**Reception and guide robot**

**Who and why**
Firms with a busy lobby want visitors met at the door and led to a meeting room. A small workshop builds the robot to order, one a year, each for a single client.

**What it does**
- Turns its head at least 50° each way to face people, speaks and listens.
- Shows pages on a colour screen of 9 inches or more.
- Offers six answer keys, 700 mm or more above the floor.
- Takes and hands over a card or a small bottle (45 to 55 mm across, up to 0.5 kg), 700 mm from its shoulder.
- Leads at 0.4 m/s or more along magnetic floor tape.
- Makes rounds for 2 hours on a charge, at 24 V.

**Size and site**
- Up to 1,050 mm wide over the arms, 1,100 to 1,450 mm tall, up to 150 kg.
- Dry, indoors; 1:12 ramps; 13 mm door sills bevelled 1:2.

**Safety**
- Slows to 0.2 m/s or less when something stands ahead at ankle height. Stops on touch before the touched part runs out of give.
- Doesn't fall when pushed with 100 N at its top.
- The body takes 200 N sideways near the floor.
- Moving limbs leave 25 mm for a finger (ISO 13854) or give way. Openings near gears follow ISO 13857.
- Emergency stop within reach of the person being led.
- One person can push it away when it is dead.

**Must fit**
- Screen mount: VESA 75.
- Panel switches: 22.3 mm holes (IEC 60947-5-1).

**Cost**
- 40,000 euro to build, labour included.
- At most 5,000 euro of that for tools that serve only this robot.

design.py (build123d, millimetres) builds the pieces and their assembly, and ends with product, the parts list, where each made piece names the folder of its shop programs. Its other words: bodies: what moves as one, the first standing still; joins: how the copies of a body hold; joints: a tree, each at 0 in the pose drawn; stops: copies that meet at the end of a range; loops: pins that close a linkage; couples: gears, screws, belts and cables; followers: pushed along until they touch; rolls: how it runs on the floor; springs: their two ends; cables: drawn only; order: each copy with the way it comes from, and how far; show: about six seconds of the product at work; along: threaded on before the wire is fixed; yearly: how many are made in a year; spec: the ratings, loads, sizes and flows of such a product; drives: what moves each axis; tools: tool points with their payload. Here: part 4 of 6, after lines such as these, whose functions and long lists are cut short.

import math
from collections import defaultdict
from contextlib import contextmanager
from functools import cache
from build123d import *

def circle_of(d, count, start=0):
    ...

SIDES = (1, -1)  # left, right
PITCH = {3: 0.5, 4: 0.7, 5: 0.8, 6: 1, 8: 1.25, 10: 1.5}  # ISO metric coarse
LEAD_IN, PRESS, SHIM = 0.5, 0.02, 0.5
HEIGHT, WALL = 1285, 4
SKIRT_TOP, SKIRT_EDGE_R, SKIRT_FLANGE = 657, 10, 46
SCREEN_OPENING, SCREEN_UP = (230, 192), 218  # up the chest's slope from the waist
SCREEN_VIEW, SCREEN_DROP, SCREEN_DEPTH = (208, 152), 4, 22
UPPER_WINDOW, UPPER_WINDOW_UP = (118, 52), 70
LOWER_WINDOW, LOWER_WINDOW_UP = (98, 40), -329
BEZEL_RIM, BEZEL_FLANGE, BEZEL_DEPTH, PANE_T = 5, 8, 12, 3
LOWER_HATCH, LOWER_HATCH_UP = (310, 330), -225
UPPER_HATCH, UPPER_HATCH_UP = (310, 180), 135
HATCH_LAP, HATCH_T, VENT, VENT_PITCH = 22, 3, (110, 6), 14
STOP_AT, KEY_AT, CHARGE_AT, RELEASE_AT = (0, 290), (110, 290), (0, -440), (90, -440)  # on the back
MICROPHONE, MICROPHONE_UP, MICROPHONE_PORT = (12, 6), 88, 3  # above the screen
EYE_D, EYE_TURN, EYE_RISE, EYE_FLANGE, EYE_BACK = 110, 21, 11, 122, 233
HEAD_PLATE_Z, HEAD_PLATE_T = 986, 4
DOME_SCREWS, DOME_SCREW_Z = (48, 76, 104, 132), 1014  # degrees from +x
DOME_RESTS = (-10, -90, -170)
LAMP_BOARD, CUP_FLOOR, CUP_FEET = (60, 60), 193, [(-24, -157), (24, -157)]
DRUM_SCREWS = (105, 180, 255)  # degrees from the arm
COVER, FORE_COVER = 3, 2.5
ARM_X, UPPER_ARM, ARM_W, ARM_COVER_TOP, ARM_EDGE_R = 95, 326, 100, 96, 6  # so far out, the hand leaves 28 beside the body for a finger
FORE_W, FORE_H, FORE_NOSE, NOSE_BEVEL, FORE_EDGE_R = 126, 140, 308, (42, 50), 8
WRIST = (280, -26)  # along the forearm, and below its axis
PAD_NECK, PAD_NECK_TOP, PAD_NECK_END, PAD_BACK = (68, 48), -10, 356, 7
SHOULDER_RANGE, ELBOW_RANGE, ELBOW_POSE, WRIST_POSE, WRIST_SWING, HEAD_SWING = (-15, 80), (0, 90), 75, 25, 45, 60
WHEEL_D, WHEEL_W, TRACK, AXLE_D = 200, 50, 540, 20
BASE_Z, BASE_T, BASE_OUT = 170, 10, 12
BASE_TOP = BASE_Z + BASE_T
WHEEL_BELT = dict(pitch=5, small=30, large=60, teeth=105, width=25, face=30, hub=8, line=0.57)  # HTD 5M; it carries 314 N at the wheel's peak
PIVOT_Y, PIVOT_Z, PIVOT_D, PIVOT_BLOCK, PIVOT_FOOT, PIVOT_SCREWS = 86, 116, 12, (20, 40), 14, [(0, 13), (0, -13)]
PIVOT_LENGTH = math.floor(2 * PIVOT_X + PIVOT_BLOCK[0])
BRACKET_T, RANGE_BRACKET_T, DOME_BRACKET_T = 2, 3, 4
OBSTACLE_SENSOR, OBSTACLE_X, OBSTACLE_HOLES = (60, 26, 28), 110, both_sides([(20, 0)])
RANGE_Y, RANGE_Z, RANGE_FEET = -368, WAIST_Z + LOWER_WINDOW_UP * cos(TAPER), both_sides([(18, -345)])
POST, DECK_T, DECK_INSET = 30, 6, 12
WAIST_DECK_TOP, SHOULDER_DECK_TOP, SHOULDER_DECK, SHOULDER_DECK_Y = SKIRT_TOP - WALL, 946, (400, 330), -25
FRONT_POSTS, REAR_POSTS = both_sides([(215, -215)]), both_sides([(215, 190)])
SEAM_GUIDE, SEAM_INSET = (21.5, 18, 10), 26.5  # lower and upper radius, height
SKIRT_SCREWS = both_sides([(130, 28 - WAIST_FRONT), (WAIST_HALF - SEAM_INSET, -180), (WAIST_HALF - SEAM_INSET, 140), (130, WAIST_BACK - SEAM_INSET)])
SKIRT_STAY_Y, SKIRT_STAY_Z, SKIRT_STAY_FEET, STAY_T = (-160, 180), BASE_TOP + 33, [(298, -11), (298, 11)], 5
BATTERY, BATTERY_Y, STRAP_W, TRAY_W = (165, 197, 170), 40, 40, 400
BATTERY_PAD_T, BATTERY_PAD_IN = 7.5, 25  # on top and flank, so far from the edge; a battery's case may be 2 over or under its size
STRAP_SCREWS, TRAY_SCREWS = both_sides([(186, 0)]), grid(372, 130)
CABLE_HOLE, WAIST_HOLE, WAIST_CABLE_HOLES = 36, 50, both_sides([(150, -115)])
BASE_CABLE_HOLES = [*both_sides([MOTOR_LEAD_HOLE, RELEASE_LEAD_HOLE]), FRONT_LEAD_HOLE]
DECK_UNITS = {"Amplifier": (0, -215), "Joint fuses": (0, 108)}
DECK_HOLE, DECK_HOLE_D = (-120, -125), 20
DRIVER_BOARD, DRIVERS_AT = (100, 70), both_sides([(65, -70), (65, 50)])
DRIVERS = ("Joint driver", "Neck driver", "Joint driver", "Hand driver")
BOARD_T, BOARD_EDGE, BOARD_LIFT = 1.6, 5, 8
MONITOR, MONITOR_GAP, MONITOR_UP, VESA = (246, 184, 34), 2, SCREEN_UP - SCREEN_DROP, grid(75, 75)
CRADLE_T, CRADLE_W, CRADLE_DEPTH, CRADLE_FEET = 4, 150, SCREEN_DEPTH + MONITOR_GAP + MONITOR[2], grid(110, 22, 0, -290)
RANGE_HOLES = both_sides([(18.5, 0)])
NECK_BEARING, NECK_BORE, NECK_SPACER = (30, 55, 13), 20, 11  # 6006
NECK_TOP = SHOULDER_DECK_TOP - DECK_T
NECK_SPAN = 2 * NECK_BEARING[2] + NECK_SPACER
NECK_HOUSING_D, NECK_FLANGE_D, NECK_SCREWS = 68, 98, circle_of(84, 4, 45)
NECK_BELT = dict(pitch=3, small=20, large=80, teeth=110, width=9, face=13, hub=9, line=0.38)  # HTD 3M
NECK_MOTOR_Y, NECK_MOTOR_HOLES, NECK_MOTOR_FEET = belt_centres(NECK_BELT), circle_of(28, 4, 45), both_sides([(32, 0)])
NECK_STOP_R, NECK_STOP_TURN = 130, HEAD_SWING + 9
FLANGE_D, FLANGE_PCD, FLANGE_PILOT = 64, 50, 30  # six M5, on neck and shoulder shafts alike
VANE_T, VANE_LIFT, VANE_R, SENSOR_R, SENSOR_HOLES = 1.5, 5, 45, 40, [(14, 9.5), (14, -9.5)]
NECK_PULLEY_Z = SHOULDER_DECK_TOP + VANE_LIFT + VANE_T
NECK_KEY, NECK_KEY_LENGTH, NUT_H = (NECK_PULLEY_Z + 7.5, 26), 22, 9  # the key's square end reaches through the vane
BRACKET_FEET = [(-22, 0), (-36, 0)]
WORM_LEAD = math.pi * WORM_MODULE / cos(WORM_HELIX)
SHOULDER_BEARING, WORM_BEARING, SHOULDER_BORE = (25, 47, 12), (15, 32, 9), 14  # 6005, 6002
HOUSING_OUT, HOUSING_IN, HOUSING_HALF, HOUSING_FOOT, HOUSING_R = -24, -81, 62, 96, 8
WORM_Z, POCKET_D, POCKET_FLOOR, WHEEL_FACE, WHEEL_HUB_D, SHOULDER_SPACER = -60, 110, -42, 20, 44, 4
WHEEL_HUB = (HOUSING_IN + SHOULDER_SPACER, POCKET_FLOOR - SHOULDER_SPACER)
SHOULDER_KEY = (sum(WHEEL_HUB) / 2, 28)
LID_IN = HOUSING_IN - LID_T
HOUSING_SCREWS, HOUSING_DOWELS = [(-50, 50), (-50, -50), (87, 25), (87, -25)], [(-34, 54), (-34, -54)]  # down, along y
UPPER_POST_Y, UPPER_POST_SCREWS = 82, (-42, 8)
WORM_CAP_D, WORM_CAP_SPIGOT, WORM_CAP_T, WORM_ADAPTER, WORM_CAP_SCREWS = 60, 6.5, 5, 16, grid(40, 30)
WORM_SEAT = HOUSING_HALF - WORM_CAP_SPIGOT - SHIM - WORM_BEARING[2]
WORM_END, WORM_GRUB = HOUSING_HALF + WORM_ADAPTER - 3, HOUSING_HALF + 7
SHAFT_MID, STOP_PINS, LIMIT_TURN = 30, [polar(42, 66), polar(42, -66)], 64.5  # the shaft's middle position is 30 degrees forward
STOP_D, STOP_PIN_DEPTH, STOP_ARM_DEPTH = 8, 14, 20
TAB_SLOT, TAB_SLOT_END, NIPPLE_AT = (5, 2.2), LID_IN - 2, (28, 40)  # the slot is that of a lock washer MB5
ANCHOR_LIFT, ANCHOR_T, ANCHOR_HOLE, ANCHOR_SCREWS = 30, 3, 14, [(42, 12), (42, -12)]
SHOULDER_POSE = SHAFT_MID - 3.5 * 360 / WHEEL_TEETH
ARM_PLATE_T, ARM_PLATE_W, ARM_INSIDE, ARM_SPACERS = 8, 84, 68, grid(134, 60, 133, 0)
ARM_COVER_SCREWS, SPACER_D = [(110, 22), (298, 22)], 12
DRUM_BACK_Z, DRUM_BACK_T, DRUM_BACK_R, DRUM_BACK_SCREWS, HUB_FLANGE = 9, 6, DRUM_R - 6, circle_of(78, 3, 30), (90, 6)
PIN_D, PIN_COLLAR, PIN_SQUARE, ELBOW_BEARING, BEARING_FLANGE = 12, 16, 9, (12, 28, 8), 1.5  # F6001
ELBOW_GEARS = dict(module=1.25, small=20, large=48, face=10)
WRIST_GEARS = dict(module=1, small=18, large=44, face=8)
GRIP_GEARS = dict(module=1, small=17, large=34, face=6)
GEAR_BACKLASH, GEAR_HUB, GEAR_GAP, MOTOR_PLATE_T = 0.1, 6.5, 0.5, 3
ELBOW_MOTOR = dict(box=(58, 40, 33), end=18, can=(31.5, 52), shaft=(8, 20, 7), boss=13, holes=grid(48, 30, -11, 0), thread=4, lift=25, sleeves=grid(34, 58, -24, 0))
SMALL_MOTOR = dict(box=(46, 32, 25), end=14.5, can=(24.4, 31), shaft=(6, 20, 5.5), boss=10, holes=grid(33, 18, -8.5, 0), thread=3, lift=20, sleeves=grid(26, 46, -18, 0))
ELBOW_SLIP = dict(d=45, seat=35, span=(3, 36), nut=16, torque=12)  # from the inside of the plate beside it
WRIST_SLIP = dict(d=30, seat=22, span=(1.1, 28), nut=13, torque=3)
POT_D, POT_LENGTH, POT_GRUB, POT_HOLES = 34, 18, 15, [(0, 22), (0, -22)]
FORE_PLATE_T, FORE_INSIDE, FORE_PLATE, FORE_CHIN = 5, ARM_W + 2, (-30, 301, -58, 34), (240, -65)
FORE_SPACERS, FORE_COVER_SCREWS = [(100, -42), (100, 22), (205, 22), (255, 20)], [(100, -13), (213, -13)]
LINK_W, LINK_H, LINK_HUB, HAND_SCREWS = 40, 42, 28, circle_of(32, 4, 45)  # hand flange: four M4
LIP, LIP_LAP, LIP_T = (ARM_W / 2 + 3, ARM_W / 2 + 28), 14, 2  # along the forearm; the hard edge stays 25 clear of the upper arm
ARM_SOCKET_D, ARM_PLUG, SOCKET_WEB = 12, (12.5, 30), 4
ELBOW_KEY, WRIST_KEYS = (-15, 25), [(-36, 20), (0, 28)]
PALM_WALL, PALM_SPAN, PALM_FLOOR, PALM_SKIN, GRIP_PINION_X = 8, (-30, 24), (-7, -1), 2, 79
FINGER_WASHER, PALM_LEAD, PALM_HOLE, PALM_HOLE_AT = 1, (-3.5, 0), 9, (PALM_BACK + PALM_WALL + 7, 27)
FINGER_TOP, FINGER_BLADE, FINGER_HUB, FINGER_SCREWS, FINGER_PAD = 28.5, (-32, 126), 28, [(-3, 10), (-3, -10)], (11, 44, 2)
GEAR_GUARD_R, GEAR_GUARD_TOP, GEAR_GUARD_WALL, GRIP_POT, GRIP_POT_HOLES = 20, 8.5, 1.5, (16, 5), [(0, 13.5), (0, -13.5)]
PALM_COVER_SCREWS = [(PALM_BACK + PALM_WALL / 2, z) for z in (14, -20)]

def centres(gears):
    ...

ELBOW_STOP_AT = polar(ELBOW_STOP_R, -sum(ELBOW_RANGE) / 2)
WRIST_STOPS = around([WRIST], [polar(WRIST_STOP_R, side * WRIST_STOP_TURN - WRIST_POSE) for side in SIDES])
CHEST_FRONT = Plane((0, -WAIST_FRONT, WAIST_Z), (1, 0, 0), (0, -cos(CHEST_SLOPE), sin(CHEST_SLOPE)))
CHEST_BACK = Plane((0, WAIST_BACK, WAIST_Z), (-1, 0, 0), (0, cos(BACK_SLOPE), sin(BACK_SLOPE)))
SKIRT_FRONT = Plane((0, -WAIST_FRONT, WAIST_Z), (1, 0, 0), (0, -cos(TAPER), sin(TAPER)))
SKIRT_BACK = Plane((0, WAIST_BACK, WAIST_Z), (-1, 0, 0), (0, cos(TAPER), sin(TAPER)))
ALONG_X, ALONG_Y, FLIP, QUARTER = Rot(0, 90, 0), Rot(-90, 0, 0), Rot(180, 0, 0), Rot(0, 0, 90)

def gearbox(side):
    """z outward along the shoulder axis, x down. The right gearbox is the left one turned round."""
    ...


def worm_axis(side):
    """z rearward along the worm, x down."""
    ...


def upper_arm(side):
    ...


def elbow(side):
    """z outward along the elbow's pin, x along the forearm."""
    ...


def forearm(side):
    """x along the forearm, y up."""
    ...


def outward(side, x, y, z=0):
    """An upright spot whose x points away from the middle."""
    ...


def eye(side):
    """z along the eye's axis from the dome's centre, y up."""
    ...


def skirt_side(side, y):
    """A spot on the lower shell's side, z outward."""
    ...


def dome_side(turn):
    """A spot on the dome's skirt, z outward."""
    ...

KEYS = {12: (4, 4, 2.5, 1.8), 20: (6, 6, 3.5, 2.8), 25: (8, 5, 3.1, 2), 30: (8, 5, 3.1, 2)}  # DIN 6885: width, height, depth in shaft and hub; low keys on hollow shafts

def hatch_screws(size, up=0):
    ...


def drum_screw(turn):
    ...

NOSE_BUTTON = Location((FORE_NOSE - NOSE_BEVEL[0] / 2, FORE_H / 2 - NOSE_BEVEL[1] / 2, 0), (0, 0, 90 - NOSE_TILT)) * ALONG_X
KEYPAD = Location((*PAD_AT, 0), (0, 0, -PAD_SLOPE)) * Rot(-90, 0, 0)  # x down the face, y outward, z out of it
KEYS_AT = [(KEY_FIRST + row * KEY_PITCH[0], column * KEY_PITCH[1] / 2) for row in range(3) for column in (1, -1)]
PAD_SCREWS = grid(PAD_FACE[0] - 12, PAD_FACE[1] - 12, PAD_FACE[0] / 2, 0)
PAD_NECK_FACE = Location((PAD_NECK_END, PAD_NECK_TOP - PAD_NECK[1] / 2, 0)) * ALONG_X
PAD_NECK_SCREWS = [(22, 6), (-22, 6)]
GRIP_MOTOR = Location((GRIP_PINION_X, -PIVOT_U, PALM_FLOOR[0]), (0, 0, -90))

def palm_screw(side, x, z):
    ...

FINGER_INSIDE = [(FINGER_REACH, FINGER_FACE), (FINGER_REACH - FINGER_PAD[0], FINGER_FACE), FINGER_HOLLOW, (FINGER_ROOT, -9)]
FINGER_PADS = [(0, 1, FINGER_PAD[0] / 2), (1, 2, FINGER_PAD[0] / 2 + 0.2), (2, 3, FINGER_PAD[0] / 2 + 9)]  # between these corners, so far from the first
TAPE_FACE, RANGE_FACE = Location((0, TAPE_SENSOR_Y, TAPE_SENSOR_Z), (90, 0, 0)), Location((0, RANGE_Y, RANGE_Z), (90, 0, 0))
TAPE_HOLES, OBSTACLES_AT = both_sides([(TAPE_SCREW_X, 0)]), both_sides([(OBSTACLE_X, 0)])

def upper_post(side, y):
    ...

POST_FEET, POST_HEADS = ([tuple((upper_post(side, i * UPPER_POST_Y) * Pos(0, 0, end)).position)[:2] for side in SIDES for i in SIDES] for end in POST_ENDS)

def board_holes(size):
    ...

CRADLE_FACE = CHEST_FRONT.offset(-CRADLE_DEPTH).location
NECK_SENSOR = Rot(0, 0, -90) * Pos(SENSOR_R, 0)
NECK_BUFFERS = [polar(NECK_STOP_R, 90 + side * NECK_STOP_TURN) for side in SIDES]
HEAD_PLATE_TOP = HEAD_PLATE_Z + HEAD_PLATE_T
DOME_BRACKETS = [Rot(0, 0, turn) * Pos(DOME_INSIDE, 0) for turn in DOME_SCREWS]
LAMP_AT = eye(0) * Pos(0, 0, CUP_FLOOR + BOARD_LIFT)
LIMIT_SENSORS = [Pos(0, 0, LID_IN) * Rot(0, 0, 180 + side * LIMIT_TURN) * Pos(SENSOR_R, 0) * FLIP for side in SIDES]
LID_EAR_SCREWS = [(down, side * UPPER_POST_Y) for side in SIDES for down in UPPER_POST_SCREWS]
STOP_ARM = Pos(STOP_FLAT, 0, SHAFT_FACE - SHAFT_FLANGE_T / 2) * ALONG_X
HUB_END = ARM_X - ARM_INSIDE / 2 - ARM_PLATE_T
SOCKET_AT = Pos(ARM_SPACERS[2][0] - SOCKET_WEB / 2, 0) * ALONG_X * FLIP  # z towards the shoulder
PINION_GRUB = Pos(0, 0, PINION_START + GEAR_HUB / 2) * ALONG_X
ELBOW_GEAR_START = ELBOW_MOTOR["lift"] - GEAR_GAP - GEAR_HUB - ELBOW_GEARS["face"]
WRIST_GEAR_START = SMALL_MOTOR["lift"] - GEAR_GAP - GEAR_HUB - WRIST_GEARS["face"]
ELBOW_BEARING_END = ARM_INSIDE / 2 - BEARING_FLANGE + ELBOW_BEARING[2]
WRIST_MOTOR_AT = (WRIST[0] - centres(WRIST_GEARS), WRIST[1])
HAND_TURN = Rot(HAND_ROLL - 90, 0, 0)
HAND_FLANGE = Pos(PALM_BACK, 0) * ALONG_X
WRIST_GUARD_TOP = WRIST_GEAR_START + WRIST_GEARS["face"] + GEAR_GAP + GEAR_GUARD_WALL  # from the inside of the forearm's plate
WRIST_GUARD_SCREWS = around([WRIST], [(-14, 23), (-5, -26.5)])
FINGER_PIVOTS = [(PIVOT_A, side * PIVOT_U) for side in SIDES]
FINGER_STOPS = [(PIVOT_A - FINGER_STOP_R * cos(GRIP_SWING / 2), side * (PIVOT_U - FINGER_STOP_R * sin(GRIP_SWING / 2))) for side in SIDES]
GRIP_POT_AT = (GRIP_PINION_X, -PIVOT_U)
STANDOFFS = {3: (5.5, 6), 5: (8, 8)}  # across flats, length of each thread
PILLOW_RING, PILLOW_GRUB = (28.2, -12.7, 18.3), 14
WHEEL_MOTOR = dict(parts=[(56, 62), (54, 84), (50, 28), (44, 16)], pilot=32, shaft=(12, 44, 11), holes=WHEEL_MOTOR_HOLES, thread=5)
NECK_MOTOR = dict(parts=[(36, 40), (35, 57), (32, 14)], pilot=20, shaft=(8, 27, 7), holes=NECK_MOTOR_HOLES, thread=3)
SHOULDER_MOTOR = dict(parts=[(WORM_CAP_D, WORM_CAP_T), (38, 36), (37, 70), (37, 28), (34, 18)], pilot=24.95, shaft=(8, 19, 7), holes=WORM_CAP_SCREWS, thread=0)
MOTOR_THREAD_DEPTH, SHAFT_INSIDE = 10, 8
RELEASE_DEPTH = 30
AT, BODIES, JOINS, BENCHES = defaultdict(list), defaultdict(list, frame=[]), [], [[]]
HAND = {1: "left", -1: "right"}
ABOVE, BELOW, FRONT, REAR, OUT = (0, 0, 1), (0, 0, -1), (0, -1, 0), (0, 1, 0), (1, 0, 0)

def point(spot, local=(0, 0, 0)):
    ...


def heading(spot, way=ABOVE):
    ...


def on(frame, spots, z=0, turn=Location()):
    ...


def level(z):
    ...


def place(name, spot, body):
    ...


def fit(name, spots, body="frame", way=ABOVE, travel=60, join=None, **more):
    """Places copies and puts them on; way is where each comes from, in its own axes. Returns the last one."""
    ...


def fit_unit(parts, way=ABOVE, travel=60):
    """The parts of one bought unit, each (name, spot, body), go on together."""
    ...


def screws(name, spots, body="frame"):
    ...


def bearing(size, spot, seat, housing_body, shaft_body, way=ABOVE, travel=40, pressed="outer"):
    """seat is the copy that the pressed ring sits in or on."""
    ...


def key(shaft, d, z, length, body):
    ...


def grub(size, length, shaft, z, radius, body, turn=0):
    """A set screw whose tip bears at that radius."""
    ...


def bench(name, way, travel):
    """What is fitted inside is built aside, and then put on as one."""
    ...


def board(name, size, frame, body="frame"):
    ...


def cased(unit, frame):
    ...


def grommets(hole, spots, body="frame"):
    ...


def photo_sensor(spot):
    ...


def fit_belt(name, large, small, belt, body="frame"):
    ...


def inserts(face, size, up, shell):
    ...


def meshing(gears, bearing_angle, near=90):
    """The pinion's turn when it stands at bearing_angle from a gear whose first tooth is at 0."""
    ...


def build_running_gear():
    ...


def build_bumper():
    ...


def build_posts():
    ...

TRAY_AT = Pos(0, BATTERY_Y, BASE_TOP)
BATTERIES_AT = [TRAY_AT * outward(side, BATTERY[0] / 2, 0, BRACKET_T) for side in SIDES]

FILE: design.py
def build_on_base():
    fit("Range bracket", QUARTER)
    screws("Cap screw M5x10", on(level(BASE_TOP + RANGE_BRACKET_T), RANGE_FEET))
    fit("Range sensor", RANGE_FACE)
    screws("Cap screw M3x6", on(RANGE_FACE, RANGE_HOLES, 1.5))
    stays = [outward(side, 0, y) for side in SIDES for y in SKIRT_STAY_Y]
    fit("Skirt stay", stays)
    screws("Cap screw M5x12", [spot for stay in stays for spot in on(stay, SKIRT_STAY_FEET, BASE_TOP + STAY_T)])
    fit("Battery tray", TRAY_AT * QUARTER)
    screws("Cap screw M5x10", on(TRAY_AT, TRAY_SCREWS, BRACKET_T))
    for spot in BATTERIES_AT:
        fit("Battery", spot, travel=200)
    with bench("battery strap", ABOVE, 200):
        strap = fit("Battery strap", TRAY_AT * level(BRACKET_T))
        edges = [TRAY_AT * outward(side, BATTERY[0], 0, BRACKET_T + BATTERY[2]) for side in SIDES]
        pads = [edge * spot for edge in edges for spot in (Pos(-BATTERY_PAD_IN, 0), level(-BATTERY_PAD_IN) * ALONG_X)]
        fit("Battery pad", pads, way=BELOW, travel=15, join=(strap, "glue"))
    screws("Cap screw M6x12", on(TRAY_AT, STRAP_SCREWS, 2 * BRACKET_T))


def build_waist_deck():
    top, underside = level(WAIST_DECK_TOP), level(WAIST_DECK_TOP - DECK_T)
    with bench("waist deck", ABOVE, 100):
        fit("Waist deck", top)
        for name, at in zip(DRIVERS, DRIVERS_AT):
            board(name, DRIVER_BOARD, top * Pos(at))
        for unit, at in DECK_UNITS.items():
            cased(unit, top * Pos(at))
        grommets(WAIST_HOLE, on(top, WAIST_CABLE_HOLES))
        fit("Monitor cradle", QUARTER)
        screws("Cap screw M5x16", on(underside, CRADLE_FEET, turn=FLIP))
        fit("Lock nut M5", on(top, CRADLE_FEET, CRADLE_T), travel=8)
        fit("Upper post", [upper_post(side, i * UPPER_POST_Y) for side in SIDES for i in SIDES])
        screws("Cap screw M8x25", on(underside, POST_FEET, turn=FLIP))
    screws("Cap screw M8x25", on(top, FRONT_POSTS + REAR_POSTS))


def window(name, spot, shell):
    frame = fit(f"{name} bezel", spot, way=BELOW, travel=30, join=(shell, "glue"))
    fit(f"{name} window", spot * level(-PANE_T - 1), travel=20, join=(frame, "glue"))


RELEASES = {side: SKIRT_BACK.location * Pos(-side * RELEASE_AT[0], RELEASE_AT[1]) for side in SIDES}


def build_lower_shell():
    back = SKIRT_BACK.location
    with bench("lower shell", ABOVE, 900):
        shell = fit("Lower shell", Location())
        window("Lower", SKIRT_FRONT.location * Pos(0, LOWER_WINDOW_UP), shell)
        inserts(back, LOWER_HATCH, LOWER_HATCH_UP, shell)
        fit("Charge socket", back * Pos(*CHARGE_AT, -WALL), way=BELOW, travel=25)
        fit("Socket nut", back * Pos(CHARGE_AT), travel=20)
        fit("Socket cap", back * Pos(*CHARGE_AT, 3), travel=15)
        for side, spot in RELEASES.items():
            fit_unit([("Release barrel", spot, "frame"), ("Release knob", spot, f"{HAND[side]} release")], travel=35)
            fit("Panel nut", spot * level(-WALL) * FLIP, travel=30)
    fit("Seam guide", on(level(SKIRT_TOP), SKIRT_SCREWS))
    screws("Button screw M4x20", on(level(SKIRT_TOP), SKIRT_SCREWS, SEAM_GUIDE[2]))
    screws("Button screw M5x10", [skirt_side(side, y) for side in SIDES for y in SKIRT_STAY_Y])


def shoulder_shaft(side):
    return gearbox(side) * Rot(0, 0, side * (SHAFT_MID - SHOULDER_POSE))

def build_shoulder(side):
    box, shaft, worm, arm, rotor = gearbox(side), shoulder_shaft(side), worm_axis(side), f"{HAND[side]} upper arm", f"{HAND[side]} worm"
    vane_z, motor = LID_IN - VANE_LIFT - VANE_T, worm * level(HOUSING_HALF + WORM_ADAPTER) * FLIP
    with bench(f"{HAND[side]} gearbox", heading(box), 120):
        housing = fit("Shoulder housing", box)
        fit("Stop pin", on(box, STOP_PINS, HOUSING_OUT - STOP_PIN_DEPTH), travel=20, join=(housing, "press"))
        fit("Dowel 6x20", on(box, HOUSING_DOWELS, HOUSING_IN + 10, FLIP), travel=15, join=(housing, "press"))
        bearing(6005, box * level(POCKET_FLOOR), housing, "frame", arm, BELOW, 60)
        with bench(f"{HAND[side]} shoulder shaft", heading(box), 110):
            flange = fit("Shoulder shaft", shaft, arm)
            fit("Stop arm", shaft * STOP_ARM * level(-STOP_ARM_DEPTH), arm, travel=25, join=(flange, "press"))
        fit("Shoulder spacer", shaft * level(WHEEL_HUB[1]), arm, BELOW, 80)
        width, height, depth, _ = KEYS[SHOULDER_BEARING[0]]
        seat = shaft * Pos(SHOULDER_BEARING[0] / 2 - depth, 0, SHOULDER_KEY[0]) * ALONG_X
        BENCHES[-1].append({"put": [place(f"Key {width}x{height}x{SHOULDER_KEY[1]}", seat, arm)], "path": [heading(shaft, (8, 0, 0)), heading(shaft, (0, 0, -70))]})
        fit("Worm wheel", shaft, arm, BELOW, 80)
        journals = fit("Worm", worm, rotor, travel=130, lead=WORM_LEAD, at=point(worm))
        for end in (worm, worm * FLIP):
            bearing(6002, end * level(WORM_SEAT), journals, "frame", rotor, pressed="inner")
        fit("Worm shim", [end * level(WORM_SEAT + WORM_BEARING[2]) for end in (worm, worm * FLIP)], travel=15)
        fit("Worm cap", worm * FLIP * level(HOUSING_HALF))
        screws("Cap screw M4x12", on(worm * FLIP, WORM_CAP_SCREWS, HOUSING_HALF + WORM_CAP_T))
        fit("Motor adapter", worm * level(HOUSING_HALF))
        fit_unit([("Shoulder motor", motor, "frame"), ("Shoulder motor shaft", motor, rotor)], BELOW)
        screws("Cap screw M4x30", on(worm, WORM_CAP_SCREWS, HOUSING_HALF + WORM_ADAPTER + WORM_CAP_T))
        fit("Set screw M4x5", worm * Pos(8, 0, WORM_GRUB) * ALONG_X, rotor, travel=30)
        fit("Shoulder spacer", shaft * level(HOUSING_IN), arm, BELOW)
        with bench(f"{HAND[side]} lid", heading(box, BELOW), 50):
            lid = fit("Shoulder lid", box)
            fit("Lid shim", box * level(HOUSING_IN - SHOULDER_BEARING[2] - SHIM), travel=20)
            bearing(6005, box * level(HOUSING_IN - SHOULDER_BEARING[2]), lid, "frame", arm)
        screws("Cap screw M5x25", on(box, HOUSING_SCREWS, LID_IN, FLIP))
        fit("Grease nipple", box * Pos(*NIPPLE_AT, LID_IN) * FLIP, travel=10)  # the box is sealed by its bearings, and filled with 80 g of polyglycol worm gear grease
        fit("Vane spacer", shaft * level(vane_z + VANE_T), arm, BELOW, 30)
        fit("Shoulder vane", shaft * Rot(0, 0, 180) * level(vane_z), arm, BELOW, 30)
        fit("Shaft nut M25", shaft * level(vane_z) * FLIP, arm, travel=20)
        for spot in LIMIT_SENSORS:
            photo_sensor(box * spot)
        anchor = box * level(LID_IN - ANCHOR_LIFT) * FLIP
        fit("Standoff M5x30", on(box, ANCHOR_SCREWS, LID_IN, FLIP), travel=15)
        fit("Lead anchor", anchor, travel=20)
        screws("Cap screw M5x10", on(anchor, ANCHOR_SCREWS, ANCHOR_T))
        fit("Cord grip", anchor * level(ANCHOR_T), travel=10)
        fit("Standoff M5x20", on(box, HOUSING_SCREWS, HOUSING_OUT), travel=15)
    screws("Cap screw M6x30", on(box, LID_EAR_SCREWS, HOUSING_IN))


SPEAKER_AT = CRADLE_FACE * Pos(0, UPPER_WINDOW_UP)
MICROPHONE_AT = CHEST_FRONT.location * Pos(0, SCREEN_UP + MICROPHONE_UP, -SCREEN_DEPTH)


def build_monitor():
    screen = CRADLE_FACE * Pos(0, MONITOR_UP)
    fit("Cradle grommet", screen, travel=15)
    fit("Monitor", screen)
    screws("Cap screw M4x10", on(screen, VESA, -CRADLE_T, FLIP))
    cased("Speaker", SPEAKER_AT)
    fit("Speaker gasket", SPEAKER_AT, travel=10, join=("Speaker-1", "glue"))


NECK_MOTOR_AT = Pos(0, NECK_MOTOR_Y, SHOULDER_DECK_TOP)


def build_neck():
    deck, foot = level(SHOULDER_DECK_TOP), NECK_TOP - NECK_SPAN
    large, small = level(NECK_PULLEY_Z), Pos(0, NECK_MOTOR_Y, NECK_PULLEY_Z)
    with bench("shoulder deck", ABOVE, 150):
        fit("Shoulder deck", deck)
        grommets(DECK_HOLE_D, deck * Pos(DECK_HOLE))
        with bench("neck bearings", BELOW, 30):
            housing = fit("Neck housing", level(NECK_TOP))
            bearing(6006, level(foot), housing, "frame", "head", travel=50)
            fit("Neck outer spacer", level(foot + NECK_BEARING[2]))
            fit("Neck inner spacer", level(foot + NECK_BEARING[2]), "head")
            bearing(6006, level(NECK_TOP - NECK_BEARING[2]), housing, "frame", "head")
        screws("Button screw M5x12", on(deck, NECK_SCREWS))
        with bench("neck shaft", ABOVE, 100):
            fit("Neck shaft", Location(), "head")
            fit("Neck key", Pos(NECK_BEARING[0] / 2 - KEYS[NECK_BEARING[0]][2], 0, NECK_KEY[0] + (NECK_KEY[1] - NECK_KEY_LENGTH) / 2) * ALONG_X, "head", travel=10)
            fit("Neck pulley", large, "head", BELOW, 90)
            fit("Neck vane", Rot(0, 0, -90) * level(NECK_PULLEY_Z - VANE_T), "head", BELOW, 70)
            fit("Neck inner spacer", level(NECK_TOP), "head", BELOW, 70)
        fit("Shaft nut M30", level(foot) * FLIP, "head", travel=20)
        fit("Photo sensor", deck * NECK_SENSOR, way=OUT, travel=12)
        screws("Cap screw M3x8", on(deck * NECK_SENSOR, SENSOR_HOLES, 3))
        with bench("neck drive", ABOVE, 130):
            fit("Neck motor plate", NECK_MOTOR_AT)
            fit_unit([("Neck motor", NECK_MOTOR_AT, "frame"), ("Neck motor shaft", NECK_MOTOR_AT, "neck motor")], BELOW)
            screws("Cap screw M3x8", on(NECK_MOTOR_AT, NECK_MOTOR_HOLES, BRACKET_T))
            fit("Neck motor pulley", small, "neck motor")
            grub(3, 4, small, NECK_BELT["hub"] / 2, NECK_MOTOR["shaft"][2] - NECK_MOTOR["shaft"][0] / 2, "neck motor", 180)
        screws("Button screw M4x8", on(NECK_MOTOR_AT, NECK_MOTOR_FEET, BRACKET_T))
        fit_belt("Neck belt", large, small, NECK_BELT)
        fit("Neck buffer", on(deck, NECK_BUFFERS))
    screws("Cap screw M8x25", on(deck, POST_HEADS))


def build_chest():
    front, back = CHEST_FRONT.location, CHEST_BACK.location
    with bench("chest", ABOVE, 420):
        shell = fit("Chest shell", Location())
        surround = fit("Monitor surround", front * Pos(0, SCREEN_UP), way=BELOW, travel=30, join=(shell, "glue"))
        fit("Microphone", MICROPHONE_AT, way=BELOW, travel=15, join=(surround, "glue"))
        window("Upper", front * Pos(0, UPPER_WINDOW_UP), shell)
        inserts(back, UPPER_HATCH, UPPER_HATCH_UP, shell)
        for name, at in (("Stop button", STOP_AT), ("Key switch", KEY_AT)):
            fit(name, back * Pos(at))
            fit("Switch nut", back * Pos(*at, -WALL) * FLIP, travel=45)
    for side in SIDES:
        screws("Button screw M5x10", on(gearbox(side), HOUSING_SCREWS))


def pot(spot, body, pin_body):
    """It is screwed to a plate's inside before that goes on to the pin."""
    fit_unit([("Pot", spot, body), ("Pot rotor", spot, pin_body)])
    screws("Cap screw M3x8", on(spot, POT_HOLES, 4), body)


def geared_motor(name, motor, gears, spot, turn, body, rotor):
    """spot lies on the plate that carries the drive, under the pinion, with z away from the plate."""
    face = spot * level(motor["lift"] + MOTOR_PLATE_T) * FLIP
    shaft = face * Rot(0, 0, -turn)
    fit(f"{name} sleeve", on(spot, motor["sleeves"]), body)
    with bench(f"{rotor} drive", heading(spot), 70):
        fit(f"{name} motor plate", face, body)
        fit_unit([(f"{name} motor", face, body), (f"{name} motor shaft", shaft, rotor)], BELOW)
        screws(f"Button screw M{motor['thread']}x8", on(face, motor["holes"], MOTOR_PLATE_T), body)
        fit(f"{name} pinion", shaft, rotor)
        grub(motor["thread"], motor["thread"] + 2, shaft, PINION_GRUB.position.Z, motor["shaft"][2] - motor["shaft"][0] / 2, rotor)
    screws(f"Cap screw M4x{motor['lift'] + 10}", on(spot, motor["sleeves"], motor["lift"] + MOTOR_PLATE_T), body)


def slip_hub(names, gears, start, plate, body):
    """plate lies on the pin's axis, at the inside of the plate that the hub turns beside."""
    hub, gear, nut = names
    with bench(f"{body} slip hub", heading(plate, BELOW), 70):
        fit(hub, plate, body)
        fit(gear, plate * level(start), body, travel=40)
        fit(nut, plate * level(start + gears["face"]), body, travel=30)


def build_upper_arm(side):
    frame, pin, arm, fore = upper_arm(side) * level(ARM_X), elbow(side), f"{HAND[side]} upper arm", f"{HAND[side]} forearm"
    half, elbow_at = ARM_INSIDE / 2, frame * Pos(UPPER_ARM, 0)
    seat = level(BEARING_FLANGE - ELBOW_BEARING[2])
    inner = fit("Inner arm plate", frame * level(-half - ARM_PLATE_T), arm)
    bearing("F6001", elbow_at * level(-half) * seat, inner, arm, fore)
    fit("Arm pillar", on(frame, ARM_SPACERS, -half), arm)
    screws("Button screw M5x16", on(frame, ARM_SPACERS, -half - ARM_PLATE_T, FLIP), arm)
    with bench(f"{HAND[side]} arm socket", heading(frame), 75):
        fit("Socket holder", frame, arm)
        fit("Arm socket", frame * SOCKET_AT, arm, travel=20)
        fit("Panel nut", frame * SOCKET_AT * level(-SOCKET_WEB) * FLIP, arm, travel=20)
    with bench(f"{HAND[side]} elbow pin", heading(frame), 70):
        fit("Elbow pin", pin, fore)
        key(pin, PIN_D, *ELBOW_KEY, fore)
        slip_hub(("Slip hub", "Elbow gear", "Slip nut"), ELBOW_GEARS, ELBOW_GEAR_START, pin * level(-half), fore)
        fit("Elbow shim", pin * level(BEARING_FLANGE - half), fore, BELOW)
    turn = meshing(ELBOW_GEARS, 180 + side * ELBOW_POSE, 90 + side * ELBOW_POSE) - side * ELBOW_POSE
    geared_motor("Elbow", ELBOW_MOTOR, ELBOW_GEARS, elbow_at * Pos(-centres(ELBOW_GEARS), 0, -half), turn, arm, f"{HAND[side]} elbow motor")
    pot_at = elbow_at * level(half) * FLIP
    with bench(f"{HAND[side]} outer arm plate", heading(frame), 60):
        outer = fit("Outer arm plate", frame * level(half), arm)
        bearing("F6001", pot_at * seat, outer, arm, fore)
        pot(pot_at, arm, fore)
    screws("Button screw M5x16", on(frame, ARM_SPACERS, half + ARM_PLATE_T), arm)
    grub(3, 4, pot_at, POT_GRUB, PIN_D / 2, fore)
    fit("Elbow spacer", [end * level(ELBOW_BEARING_END) for end in (pin, pin * FLIP)], fore, travel=20)
    for cover in (frame, frame * FLIP):
        fit("Arm cover", cover, arm, REAR)
        for face in (Location(), FLIP):
            screws("Countersunk screw M3x16", [cover * Pos(spot) * face * level(ARM_W / 2) for spot in ARM_COVER_SCREWS], arm)


WRIST_PIN = forearm(-1) * Pos(WRIST) * Rot(0, 0, -WRIST_POSE)
PALM_AT = WRIST_PIN * HAND_TURN


def build_wrist(fore):
    frame, half = forearm(-1), FORE_INSIDE / 2
    with bench("wrist pin", heading(frame), 70):
        fit("Wrist pin", WRIST_PIN, "hand")
        for z, length in WRIST_KEYS:
            key(WRIST_PIN, PIN_D, z, length, "hand")
        slip_hub(("Wrist slip hub", "Wrist gear", "Wrist slip nut"), WRIST_GEARS, WRIST_GEAR_START, WRIST_PIN * level(-half), "hand")
        fit("Wrist guard", frame, fore)
        fit("Wrist link", WRIST_PIN, "hand", travel=90)
        fit("Wrist spacer", WRIST_PIN * level(LINK_W / 2), "hand")
    screws("Cap screw M3x20", on(frame, WRIST_GUARD_SCREWS, WRIST_GUARD_TOP - half), fore)
    turn = meshing(WRIST_GEARS, 180 + WRIST_POSE, 90 + WRIST_POSE) - WRIST_POSE
    geared_motor("Wrist", SMALL_MOTOR, WRIST_GEARS, frame * Pos(*WRIST_MOTOR_AT, -half), turn, fore, "wrist motor")


def elbow_stop(face, body):
    """face lies on the inside of a forearm plate, with z into it."""
    fit("Elbow stop", face, body, BELOW, 20)
    screws("Button screw M5x12", face * level(FORE_PLATE_T), body)


def build_forearm(side):
    frame, fore, half = forearm(side), f"{HAND[side]} forearm", FORE_INSIDE / 2
    pillars = FORE_SPACERS + (WRIST_STOPS if side < 0 else [])  # the wrist's link meets the last two
    pot_at = frame * Pos(*WRIST, half) * FLIP
    with bench(f"{HAND[side]} forearm frame", heading(frame, BELOW), 130):
        plate = fit("Forearm plate", frame * level(-half - FORE_PLATE_T), fore)
        fit("Forearm pillar", on(frame, pillars, -half), fore)
        screws("Button screw M5x16", on(frame, pillars, -half - FORE_PLATE_T, FLIP), fore)
        elbow_stop(frame * Pos(*ELBOW_STOP_AT, -half) * FLIP, fore)
        if side < 0:
            fit("Wrist bush", frame * Pos(*WRIST, -half), fore, join=(plate, "press"))
            build_wrist(fore)
        else:
            fit("Keypad neck", frame, fore, travel=120)
    with bench(f"{HAND[side]} forearm side", heading(frame), 60):
        plate = fit("Forearm plate", frame * level(half), fore)
        elbow_stop(frame * Pos(*ELBOW_STOP_AT, half), fore)
        if side < 0:
            fit("Wrist bush", pot_at, fore, join=(plate, "press"))
            fit("Wrist shim", pot_at * level(1), fore, travel=10)  # laid on with grease; it leads a side push on the hand into the bush, past the potentiometer's case
            pot(pot_at, fore, "hand")
    screws("Button screw M5x16", on(frame, pillars, half + FORE_PLATE_T), fore)
    for face in (frame, frame * FLIP):
        fit("Elbow washer", face * level(half + FORE_PLATE_T), fore)
        screws("Button screw M5x12", face * level(half + FORE_PLATE_T + 1.2), fore)
    if side < 0:
        grub(3, 4, pot_at, POT_GRUB, PIN_D / 2, "hand")
        cover = fit("Right forearm cover", frame, fore, OUT, 400)
    else:
        with bench("left forearm cover", heading(frame, OUT), 440):
            cover = fit("Left forearm cover", frame, fore)
            fit("Push button", frame * NOSE_BUTTON, fore, travel=30)
            fit("Button nut", frame * NOSE_BUTTON * level(-FORE_COVER) * FLIP, fore, travel=24)
    for face in (Location(), FLIP):
        screws("Countersunk screw M4x12", [frame * Pos(spot) * face * level(FORE_W / 2) for spot in FORE_COVER_SCREWS], fore)
    fit("Elbow lip", frame * Pos(0, FORE_H / 2 - LIP_T) * ALONG_Y, fore, travel=5, join=(cover, "glue"))


def build_keypad():
    frame, fore = forearm(1), "left forearm"
    face = frame * KEYPAD
    fit("Keypad housing", frame, fore, OUT)
    screws("Tapping screw 4.2x19", on(frame * PAD_NECK_FACE, PAD_NECK_SCREWS, PAD_BACK), fore)
    with bench("keys", heading(face), 60):
        fit("Keypad face", face, fore)
        fit("White key", on(face, KEYS_AT[:-1], 2), fore, travel=30)
        fit("Brown key", on(face, KEYS_AT[-1:], 2), fore, travel=30)
        fit("Button nut", on(face, KEYS_AT, turn=FLIP), fore, travel=30)
    screws("Tapping screw 2.9x9.5", on(face, PAD_SCREWS, 2), fore)


FINGERS = {1: "Inner finger", -1: "Outer finger"}


def finger_pad(side, first, second, distance):
    start, end = (Vector(x, side * y, -1) for x, y in (FINGER_INSIDE[first], FINGER_INSIDE[second]))
    way = (end - start).normalized()
    return Plane(start + way * distance, way, way.cross(Vector(0, 0, -side))).location


def build_gripper():
    motor, gear_z = PALM_AT * GRIP_MOTOR, PALM_FLOOR[1] + FINGER_WASHER
    turn = meshing(GRIP_GEARS, 180 - 90 / GRIP_GEARS["large"]) + 90 / GRIP_GEARS["large"]
    palm = fit("Palm", PALM_AT, "hand", OUT)
    fit("Cable bush", PALM_AT * HAND_FLANGE * Pos(PALM_LEAD), "hand", travel=12, join=(palm, "glue"))
    grommets(PALM_HOLE, PALM_AT * Pos(*PALM_HOLE_AT, PALM_FLOOR[1]), "hand")
    screws("Cap screw M4x16", on(PALM_AT * HAND_FLANGE, HAND_SCREWS, PALM_WALL), "hand")
    rotor = PALM_AT * Pos(GRIP_MOTOR.position) * Rot(0, 0, turn)
    _, shaft = fit_unit([("Grip motor", motor, "hand"), ("Grip motor shaft", rotor, "grip motor")], BELOW, 30)
    screws("Countersunk screw M3x10", on(motor, SMALL_MOTOR["holes"], PALM_FLOOR[1] - PALM_FLOOR[0]), "hand")
    fit("Grip pinion", rotor * level(gear_z - PALM_FLOOR[0]), "grip motor", join=(shaft, "glue"))  # retaining compound; the flat drives it
    fit("Dowel 3x10", on(PALM_AT, FINGER_STOPS, PALM_FLOOR[0] + 1), "hand", travel=15, join=(palm, "press"))
    pivots = dict(zip(SIDES, on(PALM_AT, FINGER_PIVOTS)))
    for side, pivot in pivots.items():
        fit("Finger shim", pivot * level(PALM_FLOOR[1]), "hand", travel=40)
        fit("Finger gear", pivot * level(gear_z), FINGERS[side].lower())
    fit("Gear guard", PALM_AT, "hand")
    pot_at = PALM_AT * Pos(*GRIP_POT_AT, GEAR_GUARD_TOP)
    fit_unit([("Grip pot", pot_at, "hand"), ("Grip pot rotor", pot_at * Rot(0, 0, turn), "grip motor")], travel=20)
    screws("Cap screw M3x16", on(pot_at, GRIP_POT_HOLES, 2), "hand")
    for side, pivot in pivots.items():
        body = FINGERS[side].lower()
        with bench(body, heading(pivot), 70):
            blade = fit(FINGERS[side], pivot, body)
            fit("Finger pad", [pivot * finger_pad(side, *pad) for pad in FINGER_PADS], body, travel=5, join=(blade, "glue"))
        screws("Cap screw M3x20", on(pivot, FINGER_SCREWS, GRIP_GEARS["face"] + 15), body)
        fit("Finger screw", pivot * level(PALM_FLOOR[1]), "hand")
        fit("Thin nut M5", pivot * level(PALM_FLOOR[0]) * FLIP, "hand", travel=8)
    for side, name in zip(SIDES, ("Inner palm cover", "Outer palm cover")):
        fit(name, PALM_AT, "hand", (0, side, 0))
        screws("Button screw M3x8", [PALM_AT * palm_screw(side, *spot) for spot in PALM_COVER_SCREWS], "hand")


def build_arm(side):
    frame, arm = upper_arm(side), f"{HAND[side]} upper arm"
    with bench(f"{HAND[side]} hub", heading(frame), 60):
        fit("Arm hub", frame, arm)
        fit("Drum back", frame, arm, BELOW)
        screws("Cap screw M4x12", on(frame, DRUM_BACK_SCREWS, DRUM_BACK_Z + DRUM_BACK_T + HUB_FLANGE[1]), arm)
    with bench(f"{HAND[side]} arm", heading(frame), 80):
        build_upper_arm(side)
        build_forearm(side)
        build_keypad() if side > 0 else build_gripper()
    screws("Cap screw M5x80", on(frame, circle_of(FLANGE_PCD, 6), HUB_END + ARM_PLATE_T), arm)
    fit("Arm plug", frame * level(ARM_X) * SOCKET_AT * level(2), arm, travel=10)  # it passes the shaft's bore, and stays with the body's leads when the arm comes off
    fit("Shoulder drum", frame, arm, travel=170)
    screws("Button screw M3x12", [frame * drum_screw(turn) for turn in DRUM_SCREWS], arm)


def build_head():
    top = level(HEAD_PLATE_TOP)
    with bench("head plate", ABOVE, 120):
        fit("Head plate", level(HEAD_PLATE_Z), "head")
        fit("Standoff M5x30", Pos(0, NECK_STOP_R, HEAD_PLATE_Z) * FLIP, "head", travel=15)
        fit("Thin nut M5", top * Pos(0, NECK_STOP_R), "head", travel=8)
        fit("Dome bracket", [top * at for at in DOME_BRACKETS], "head")
        screws("Button screw M4x8", [spot for at in DOME_BRACKETS for spot in on(top * at, BRACKET_FEET, DOME_BRACKET_T)], "head")
        for side in SIDES:
            turn = Rot(0, 0, side * EYE_TURN)
            fit("Eye cup", turn, "head")
            screws("Button screw M4x8", on(top * turn, CUP_FEET, 4), "head")
            fit("Eye lamp", turn * LAMP_AT, "head")
            screws("Tapping screw 2.9x9.5", on(turn * LAMP_AT, board_holes(LAMP_BOARD), BOARD_T), "head")
    screws("Cap screw M5x12", on(top, circle_of(FLANGE_PCD, 6, 30)), "head")
    with bench("dome", ABOVE, 200):
        dome = fit("Dome", Location(), "head")
        fit("Eye lens", [eye(side) for side in SIDES], "head", BELOW, 30, (dome, "glue"))
        fit("Dome rest", [Rot(0, 0, turn) for turn in DOME_RESTS], "head", (-1, 0, 0), 30, (dome, "glue"))
    screws("Button screw M4x10", [dome_side(turn) for turn in DOME_SCREWS], "head")


def build_hatches():
    for name, face, size, up in (("Lower hatch", SKIRT_BACK, LOWER_HATCH, LOWER_HATCH_UP), ("Upper hatch", CHEST_BACK, UPPER_HATCH, UPPER_HATCH_UP)):
        fit(name, face.location * Pos(0, up))
        screws("Button screw M4x8", on(face.location, hatch_screws(size, up), HATCH_T))


def build():
    fit("Base plate", level(BASE_Z))
    grommets(CABLE_HOLE, on(level(BASE_TOP), BASE_CABLE_HOLES))
    build_posts()
    build_running_gear()
    build_bumper()
    build_on_base()
    build_waist_deck()
    build_lower_shell()
    build_monitor()
    for side in SIDES:
        build_shoulder(side)
    build_neck()
    build_chest()
    for side in SIDES:
        build_arm(side)
    build_head()
    build_hatches()


build()


def placed(name, piece):
    return [spot * piece for spot in AT[name]]


WHITE, BLACK, GREY = "#eeece4 paint", "black paint", "#5c5c5a paint"
MADE = {  # (material, finish): pieces
    ("ABS", WHITE): "Lower shell, Chest shell, Dome, Lower hatch, Upper hatch",
    ("PA12", WHITE): "Shoulder drum, Arm cover, Left forearm cover, Right forearm cover",
    ("PA12", BLACK): "Monitor surround, Upper bezel, Lower bezel, Keypad neck, Inner palm cover, Outer palm cover, Inner finger, Outer finger, Gear guard, Wrist guard",
    ("PA12", GREY): "Keypad housing",
    ("PA12", "white plastic"): "Eye cup, Dome rest, Seam guide, Left belt guard, Right belt guard, Socket holder",
    ("acrylic", "#2c5238 plastic"): "Eye lens",
    ("acrylic", "black plastic"): "Upper window, Lower window",
    ("acetal (POM)", "white plastic"): "Guide block",
    ("rubber EPDM", "black rubber"): "Finger pad",
    ("rubber EPDM", "#eeece4 rubber"): "Elbow lip",
    ("aluminium 6061-T6", "aluminium"): "Base plate, Waist deck, Shoulder deck, Head plate, Lower post, Upper post, Castor spacer, Castor pillar, Rocker, Rocker lug, Pivot block, "
    "Neck housing, Neck shaft, Neck inner spacer, Neck outer spacer, Shoulder housing, Shoulder lid, Worm cap, Motor adapter, Arm hub, Drum back, "
    "Inner arm plate, Outer arm plate, Arm pillar, Forearm plate, Forearm pillar, Elbow motor plate, Wrist motor plate, Elbow spacer, Wrist spacer, Electronics panel, Lead anchor",
    ("aluminium 6061-T6", BLACK): "Wrist link, Palm, Bumper strip, Bumper lug",
    ("aluminium 7075-T6", "dark grey aluminium"): "Wrist gear, Finger gear",
    ("steel DC01", "zinc steel"): "Bumper flag, Tape bracket, Range bracket, Battery tray, Battery strap, Neck vane, Neck motor plate, Shoulder vane",
    ("steel DC01", GREY): "Keypad face",
    ("mild steel S235", "zinc steel"): "Motor bracket, Skirt stay, Monitor cradle, Dome bracket",
    ("steel C45", "blackened steel"): "Axle, Bumper rod, Shoulder shaft, Shoulder spacer, Vane spacer, Elbow gear, Elbow stop",
    ("alloy steel 42CrMo4", "blackened steel"): "Elbow pin, Wrist pin, Elbow pinion, Wrist pinion, Grip pinion",  # the bar is bought quenched and tempered, which the grade's name doesn't say
    ("spring steel", "steel"): "Bumper spring",
    ("FR4", "green plastic"): "Joint driver, Neck driver, Hand driver, Input board, Eye lamp",
}
# The screws and set screws of frame and drives go in with medium thread locker, which is listed under no join
FASTENERS = {"Cap screw": "ISO4762", "Button screw": "ISO7380", "Countersunk screw": "ISO10642", "Set screw": "ISO4026", "Tapping screw": "TAPPING", "Lock nut": "ISO7040", "Thin nut": "ISO4035", "Dowel": "ISO2338"}


def thread(size, start, end, at=(0, 0), male=False, pitch=None):
    return {"male": male, "d": size, "pitch": pitch or PITCH[size], "from": [*at, start], "to": [*at, end]}


def cross_thread(size, z, start, end):
    return {"male": False, "d": size, "pitch": PITCH[size], "from": [start, 0, z], "to": [end, 0, z]}


def bought(name, finish, grams, *threads, material="steel"):
    return {"bought": name, "finish": finish, "material": material, "grams": grams, **({"threads": list(threads)} if threads else {})}


def gearmotor(piece, name, grams, motor, depth):
    mounts = [thread(motor["thread"], 0, -depth, at) for at in motor["holes"] if motor["thread"]]
    return {piece: bought(name, "dark grey paint", grams, *mounts), f"{piece} shaft": bought(name, "steel", round(motor["shaft"][0] ** 2 * (motor["shaft"][1] + SHAFT_INSIDE) / 180))}


def standoff(size, length):
    stud = STANDOFFS[size][1]
    name = f"male-female hexagon standoff M{size} x {length} + {stud}"
    return bought(name, "brass", round(size**2 * length / 50, 1), thread(size, 0, -stud, male=True), thread(size, length, length - stud), material="brass")


def plastic(name, finish, grams, *threads):
    return bought(name, finish, grams, *threads, material="ABS")


def grommet(hole, plate):
    return bought(f"rubber grommet for a {hole} mm hole in {plate} mm plate", "black rubber", math.ceil(hole * plate / 120), material="rubber")


def slip_parts(name, slip, gear_end, hub_grams, nut_grams):
    (start, end), seat = slip["span"], slip["seat"]
    size = f"slip hub {slip['d']} x {end - start:.0f}"
    return {
        f"{name} hub": bought(f"{size}, keyed bore {PIN_D}, seat {seat}: body with lining", "steel", hub_grams, thread(seat, gear_end, end, male=True, pitch=1)),
        f"{name} nut": bought(f"{size}: locking nut with disc springs and lining, set to {slip['torque']} N m", "steel", nut_grams, thread(seat, 0, slip["nut"], pitch=1)),
    }


def pulley(belt, which, bore_d, grams, *threads):
    return bought(f"timing pulley HTD {belt['pitch']}M, {belt[which]} teeth, {belt['width']} wide, bore {bore_d}", "aluminium", grams, *threads, material="aluminium")


def timing_belt(belt, grams):
    return bought(f"timing belt HTD {belt['pitch'] * belt['teeth']}-{belt['pitch']}M-{belt['width']}", "black rubber", grams, material="rubber")


PILLOW, CASTOR, POT = "pillow block UCP204", "swivel castor 75, polyurethane, 70 kg", "hollow-shaft potentiometer 5 k, bore 12"
STOP, LOCK = "emergency stop button 22 mm, twist release, 2 NC, 24 V 6 A", "key switch 22 mm, 2 positions, 24 V 10 A"
MICROSWITCH, RELEASE = "microswitch V3, 24 V 5 A", "twist-to-lock T-handle for a control cable, M12 x 1, with its own brake"
WHEEL_DRIVE = "DC gear motor 24 V 80 W, planetary 30:1, with spring brake, release lever and 500-line encoder"
SMALL_POT = "hollow-shaft potentiometer 5 k, for a 6 mm shaft with flat"
BOUGHT = {
    **gearmotor("Wheel motor", WHEEL_DRIVE, 2320, WHEEL_MOTOR, MOTOR_THREAD_DEPTH),
    "Brake lever": bought(WHEEL_DRIVE, "zinc steel", 13),
    "Release barrel": bought(RELEASE, "chrome", 25, thread(12, 0, -RELEASE_DEPTH, male=True, pitch=1), material="brass"),
    "Release knob": bought(RELEASE, "red plastic", 14, material="PA6"),
    **gearmotor("Neck motor", "DC gear motor 24 V 8 W, planetary 100:1, with encoder", 420, NECK_MOTOR, MOTOR_THREAD_DEPTH),
    **gearmotor("Shoulder motor", "DC gear motor 24 V 40 W, planetary 12:1, with flange, 0.2 N m spring brake and encoder", 860, SHOULDER_MOTOR, 0),
    **gearmotor("Elbow motor", "self-locking DC worm gear motor 24 V 15 W, 16 rpm, 4 N m, peak 8", 360, ELBOW_MOTOR, 7),
    **gearmotor("Wrist motor", "self-locking DC worm gear motor 24 V 5 W, 18 rpm, 1 N m, peak 2", 160, SMALL_MOTOR, 7),
    **gearmotor("Grip motor", "self-locking DC worm gear motor 24 V 3 W, 10 rpm, 1.5 N m, peak 2", 160, SMALL_MOTOR, 7),
    "Worm": bought("worm shaft module 2, one start, pitch diameter 24, case-hardened and ground, of a matched set", "steel", 290, cross_thread(4, WORM_GRUB, WORM_BEARING[0] / 2, 4)),
    "Worm wheel": bought("throated worm wheel module 2, 50 teeth, CuSn12, keyed bore 25, of a matched set", "bronze", 1420, material="bronze"),
    "Grease nipple": bought("grease nipple DIN 71412 A, M6 x 1", "zinc steel", 3, thread(6, 0, -5.5, male=True)),
    "Bearing 6002 outer": bought("ball bearing 6002-2RS, 15 x 32 x 9", "steel", 21),
    "Bearing 6002 inner": bought("ball bearing 6002-2RS, 15 x 32 x 9", "steel", 9),
    "Bearing 6005 outer": bought("ball bearing 6005-2RS, 25 x 47 x 12", "steel", 56),
    "Bearing 6005 inner": bought("ball bearing 6005-2RS, 25 x 47 x 12", "steel", 24),
    "Bearing 6006 outer": bought("ball bearing 6006-2RS, 30 x 55 x 13", "steel", 82),
    "Bearing 6006 inner": bought("ball bearing 6006-2RS, 30 x 55 x 13", "steel", 34),
    "Bearing F6001 outer": bought("flanged ball bearing F6001-2Z, 12 x 28 x 8", "steel", 17),
    "Bearing F6001 inner": bought("flanged ball bearing F6001-2Z, 12 x 28 x 8", "steel", 7),
    "Pillow block": bought(PILLOW, "dark blue paint", 560, material="cast iron"),
    "Pillow block ring": bought(PILLOW, "steel", 70, cross_thread(6, PILLOW_GRUB, PILLOW_RING[0] / 2, AXLE_D / 2)),
    "Rocker bush": bought("flanged plain bush 12 x 14 x 17", "bronze", 7, material="bronze"),
    "Wrist bush": bought("flanged plain bush 12 x 14 x 6", "bronze", 3, material="bronze"),
    "Wheel": bought("drive wheel 200 x 50, rubber on aluminium, keyed bore 20", "black rubber", 2000, material="aluminium"),
    "Castor plate": bought(CASTOR, "zinc steel", 140),
    "Castor fork": bought(CASTOR, "zinc steel", 170),
    "Castor wheel": bought(CASTOR, "dark grey plastic", 110, material="PA6"),
    "Axle pulley": pulley(WHEEL_BELT, "large", AXLE_D, 520, cross_thread(5, WHEEL_BELT["hub"] / 2, -20, -AXLE_D / 2)),
    "Wheel motor pulley": pulley(WHEEL_BELT, "small", 12, 135, cross_thread(4, WHEEL_BELT["hub"] / 2, -16, -6)),
    "Neck pulley": pulley(NECK_BELT, "large", NECK_BEARING[0], 170),
    "Neck motor pulley": pulley(NECK_BELT, "small", 8, 12, cross_thread(3, NECK_BELT["hub"] / 2, -7.5, -4)),
    "Wheel belt": timing_belt(WHEEL_BELT, 50),
    "Neck belt": timing_belt(NECK_BELT, 8),
    **{name: bought(f"parallel key DIN6885 A {name[4:].replace('x', ' x ')}", "steel", round(math.prod(map(int, name[4:].split("x"))) / 140, 1)) for name in AT if name[:4] == "Key " and name[4].isdigit()},
    **{f"Standoff M{size}x{length}": standoff(size, length) for size, length in ((3, 8), (5, 20), (5, 30))},
    "Insert M4": {"bought": "INSERT M4x4"},
    "Neck key": bought(f"parallel key DIN6885 AB 8 x 5 x {NECK_KEY_LENGTH}", "steel", 6.6),

    "Pivot shaft": bought(f"ground shaft {PIVOT_D} g6 x {PIVOT_LENGTH}, both ends tapped M6", "steel", 375, *[thread(6, end * PIVOT_LENGTH / 2, end * (PIVOT_LENGTH / 2 - 16)) for end in SIDES]),
    "Bumper pin": bought("shoulder screw ISO7379 8 x 8, M6", "blackened steel", 10, thread(6, 0, -11, male=True)),
    "Finger screw": bought("shoulder screw ISO7379 6 x 30, M5", "blackened steel", 10, thread(5, 0, -9.5, male=True)),
    "Shaft nut M25": bought("self-locking shaft nut KMK5, M25 x 1.5", "steel", 30, thread(25, 0, NUT_H, pitch=1.5)),
    "Shaft nut M30": bought("self-locking shaft nut KMK6, M30 x 1.5", "steel", 50, thread(30, 0, NUT_H, pitch=1.5)),
    **slip_parts("Slip", ELBOW_SLIP, ELBOW_GEAR_START + ELBOW_GEARS["face"], 200, 60),
    **slip_parts("Wrist slip", WRIST_SLIP, WRIST_GEAR_START + WRIST_GEARS["face"], 60, 25),
    "Stop pin": bought("hardened dowel pin 8 m6 x 24, ISO 8734", "steel", 9),
    "Stop arm": bought("hardened dowel pin 8 m6 x 40, ISO 8734", "steel", 16),
    "Foot washer": bought("thick washer DIN7349 10.5 x 25 x 4", "zinc steel", 13),
    "Spring washer": bought("spring lock washer M10, DIN 127 B, 10.2 x 18.1 x 2.2", "zinc steel", 2.5),
    "Wedge washer": bought("wedge lock washer pair M8, 8.7 x 13.5 x 2.5", "zinc steel", 1.5),
    "Worm shim": bought("shim ring DIN988 22 x 32 x 0.5, chosen at assembly for 0.05 of end play", "steel", 1.7),
    "Lid shim": bought("shim ring DIN988 37 x 47 x 0.5, chosen at assembly for 0.05 of end play", "steel", 2.6),
    "Axle washer": bought("thick washer 8.4 x 30 x 4", "zinc steel", 20),
    "Pivot washer": bought("wide washer ISO7093 6.4 x 18 x 1.6", "zinc steel", 2.8),
    "Elbow washer": bought("wide washer ISO7093 5.3 x 15 x 1.2", "zinc steel", 1.5),
    "Elbow shim": bought("shim ring 12 x 17 x 1.5", "steel", 1.5),
    "Wrist shim": bought("shim ring DIN988 12 x 18 x 0.5, chosen at assembly for 0.2 of end play", "steel", 0.6),
    "Finger shim": bought("thrust washer 6.1 x 12 x 1", "bronze", 0.7, material="bronze"),
    **{f"{name} sleeve": bought(f"spacer sleeve 4.3 x 8 x {motor['lift']}", "aluminium", 2, material="aluminium") for name, motor in (("Elbow", ELBOW_MOTOR), ("Wrist", SMALL_MOTOR))},
    **{f"Grommet {hole}": grommet(hole, plate) for hole, plate in ((PALM_HOLE, PALM_FLOOR[1] - PALM_FLOOR[0]), (DECK_HOLE_D, DECK_T), (CABLE_HOLE, BASE_T), (WAIST_HOLE, DECK_T))},
    "Cradle grommet": grommet(CABLE_HOLE, CRADLE_T),
    "Cord grip": bought("split rubber cord grip for a 14 mm hole in 3 mm plate, with tie", "black rubber", 1, material="rubber"),
    "Cable bush": bought("nylon cable bush 6.4 x 8 x 8", "black plastic", 0.2, material="PA6"),
    "Bumper rubber": bought("D-section fender profile 28 x 16, EPDM, cut to length", "black rubber", 420, material="rubber"),
    "Neck buffer": bought("rubber buffer 20 x 24 with M6 stud", "black rubber", 14, thread(6, 0, -DECK_T, male=True), material="rubber"),
    "Rocker buffer": bought("rubber buffer 20 x 15 with M6 stud", "black rubber", 11, thread(6, 0, -DECK_T, male=True), material="rubber"),
    "Battery": plastic("sealed lead battery 12 V 38 Ah", "dark grey plastic", 13000),
    "Battery pad": bought("self-adhesive pad 40 x 40 x 12, soft closed-cell EPDM foam", "black rubber", 3, material="foam"),
    "Computer": bought("fanless computer 12 V 20 W with RS-485, video and sound", "aluminium", 900, material="aluminium"),
    "Wheel driver": bought("two-channel motor driver 24 V 2 x 15 A with brake outputs and inputs for encoders, forward enable and creep speed", "aluminium", 380, material="aluminium"),
    "Contactor": plastic("contactor 24 V 50 A with coil diode", "black plastic", 300),
    "Charge relay": plastic("relay 24 V 16 A, one make and one break contact, with coil diode", "black plastic", 45),
    "Fuse block": plastic("fuse block 32 V with 40 A main fuse, six blade fuses and return bar", "black plastic", 220),
    "Joint fuses": plastic("fuse block 32 V with two 7.5 A and two 2 A blade fuses and return bar", "black plastic", 70),
    "Converter": bought("DC converter 24 V to 12 V 6 A", "aluminium", 330, material="aluminium"),
    "Amplifier": bought("audio amplifier 12 V 5 W with microphone input", "aluminium", 130, material="aluminium"),
    "Microphone": bought("electret microphone in a rubber boot, 12 x 6", "black rubber", 1.5, material="rubber"),
    "Speaker": plastic("loudspeaker in a closed box, 112 x 48, 8 ohm, 5 W", "black plastic", 170),
    "Speaker gasket": bought("self-adhesive foam strip 4 x 6, cut to length", "black rubber", 1, material="foam"),
    "Fan": plastic("fan 80 x 25, 24 V 2 W", "black plastic", 80),
    "Monitor": plastic("open-frame colour monitor 10.4 inch, 12 V 8 W, VESA 75", "#55504e plastic", 1400, *[thread(4, 0, 9, at) for at in VESA]),
    "Range sensor": plastic("infrared range sensor 10 to 80 cm, 5 V", "black plastic", 4),
    "Tape sensor": plastic("magnetic guide tape sensor 160 mm, 24 V", "black plastic", 220, *[thread(4, 0, -8, at) for at in TAPE_HOLES]),
    "Obstacle sensor": plastic("infrared obstacle sensor for guided vehicles, 120 degree fan, 0.8 m, 24 V, with relay contact", "black plastic", 70, *[thread(4, 0, 8, at) for at in OBSTACLE_HOLES]),
    "Photo sensor": plastic("slotted photo sensor 5 V", "black plastic", 4),
    "Bumper switch": plastic(MICROSWITCH, "black plastic", 7),
    "Switch plunger": plastic(MICROSWITCH, "red plastic", 0.1),
    "Pot": plastic(POT, "blue plastic", 14),
    "Pot rotor": bought(POT, "brass", 10, cross_thread(3, POT_GRUB, PIN_COLLAR / 2 + 2, PIN_D / 2), material="brass"),
    "Grip pot": plastic(SMALL_POT, "blue plastic", 2),
    "Grip pot rotor": plastic(SMALL_POT, "white plastic", 0.3),
    "Arm socket": bought("round panel socket, 20 ways, 1 A each, keyed, with screw lock", "chrome", 9, thread(ARM_SOCKET_D, 0, -16, male=True, pitch=1), thread(9, 2, -6, pitch=0.5), material="brass"),
    "Arm plug": bought("round cable plug 12.5, 20 ways, 1 A each, keyed, with screw lock", "chrome", 12, thread(9, 0, -6, male=True, pitch=0.5), material="brass"),
    "Panel nut": bought("panel nut M12 x 1", "chrome", 1.5, thread(12, 0, 2.5, pitch=1), material="brass"),
    "Stop button": plastic(STOP, "red plastic", 45, thread(22, 0, -12, male=True, pitch=1)),
    "Key switch": bought(LOCK, "chrome", 60, thread(22, 0, -12, male=True, pitch=1)),
    "Switch nut": plastic("ring nut M22 x 1", "black plastic", 3, thread(22, 0, 6, pitch=1)),
    "Charge socket": bought("panel socket GX20, 4 female contacts, 24 V 10 A", "chrome", 22, thread(20, 0, 13, male=True, pitch=1), material="brass"),
    "Socket nut": bought("panel nut M20 x 1", "chrome", 4, thread(20, 0, 2.5, pitch=1), material="brass"),
    "Socket cap": bought("screw cap M20 x 1 for a GX20 socket", "chrome", 12, thread(20, 0, 6, pitch=1), material="brass"),
    "Push button": bought("push button 16 mm, momentary, 24 V 2 A", "chrome", 14, thread(16, 0, -12, male=True, pitch=1), material="brass"),
    "White key": plastic("push button 16 mm, oblong white cap, 24 V 1 A", "white plastic", 7, thread(16, 0, -10, male=True, pitch=1)),
    "Brown key": plastic("push button 16 mm, oblong brown cap, 24 V 1 A", "#8a6a48 plastic", 7, thread(16, 0, -10, male=True, pitch=1)),
    "Button nut": bought("panel nut M16 x 1", "chrome", 2, thread(16, 0, 3, pitch=1), material="brass"),
}
PIECES = {name: {"folder": name.lower().replace(" ", "_"), "material": material, "finish": finish} for (material, finish), names in MADE.items() for name in names.split(", ")}
PIECES |= {name: {"bought": f"{standard} {name.split()[-1]}"} for name in AT for kind, standard in FASTENERS.items() if name.rpartition(" ")[0] == kind} | BOUGHT
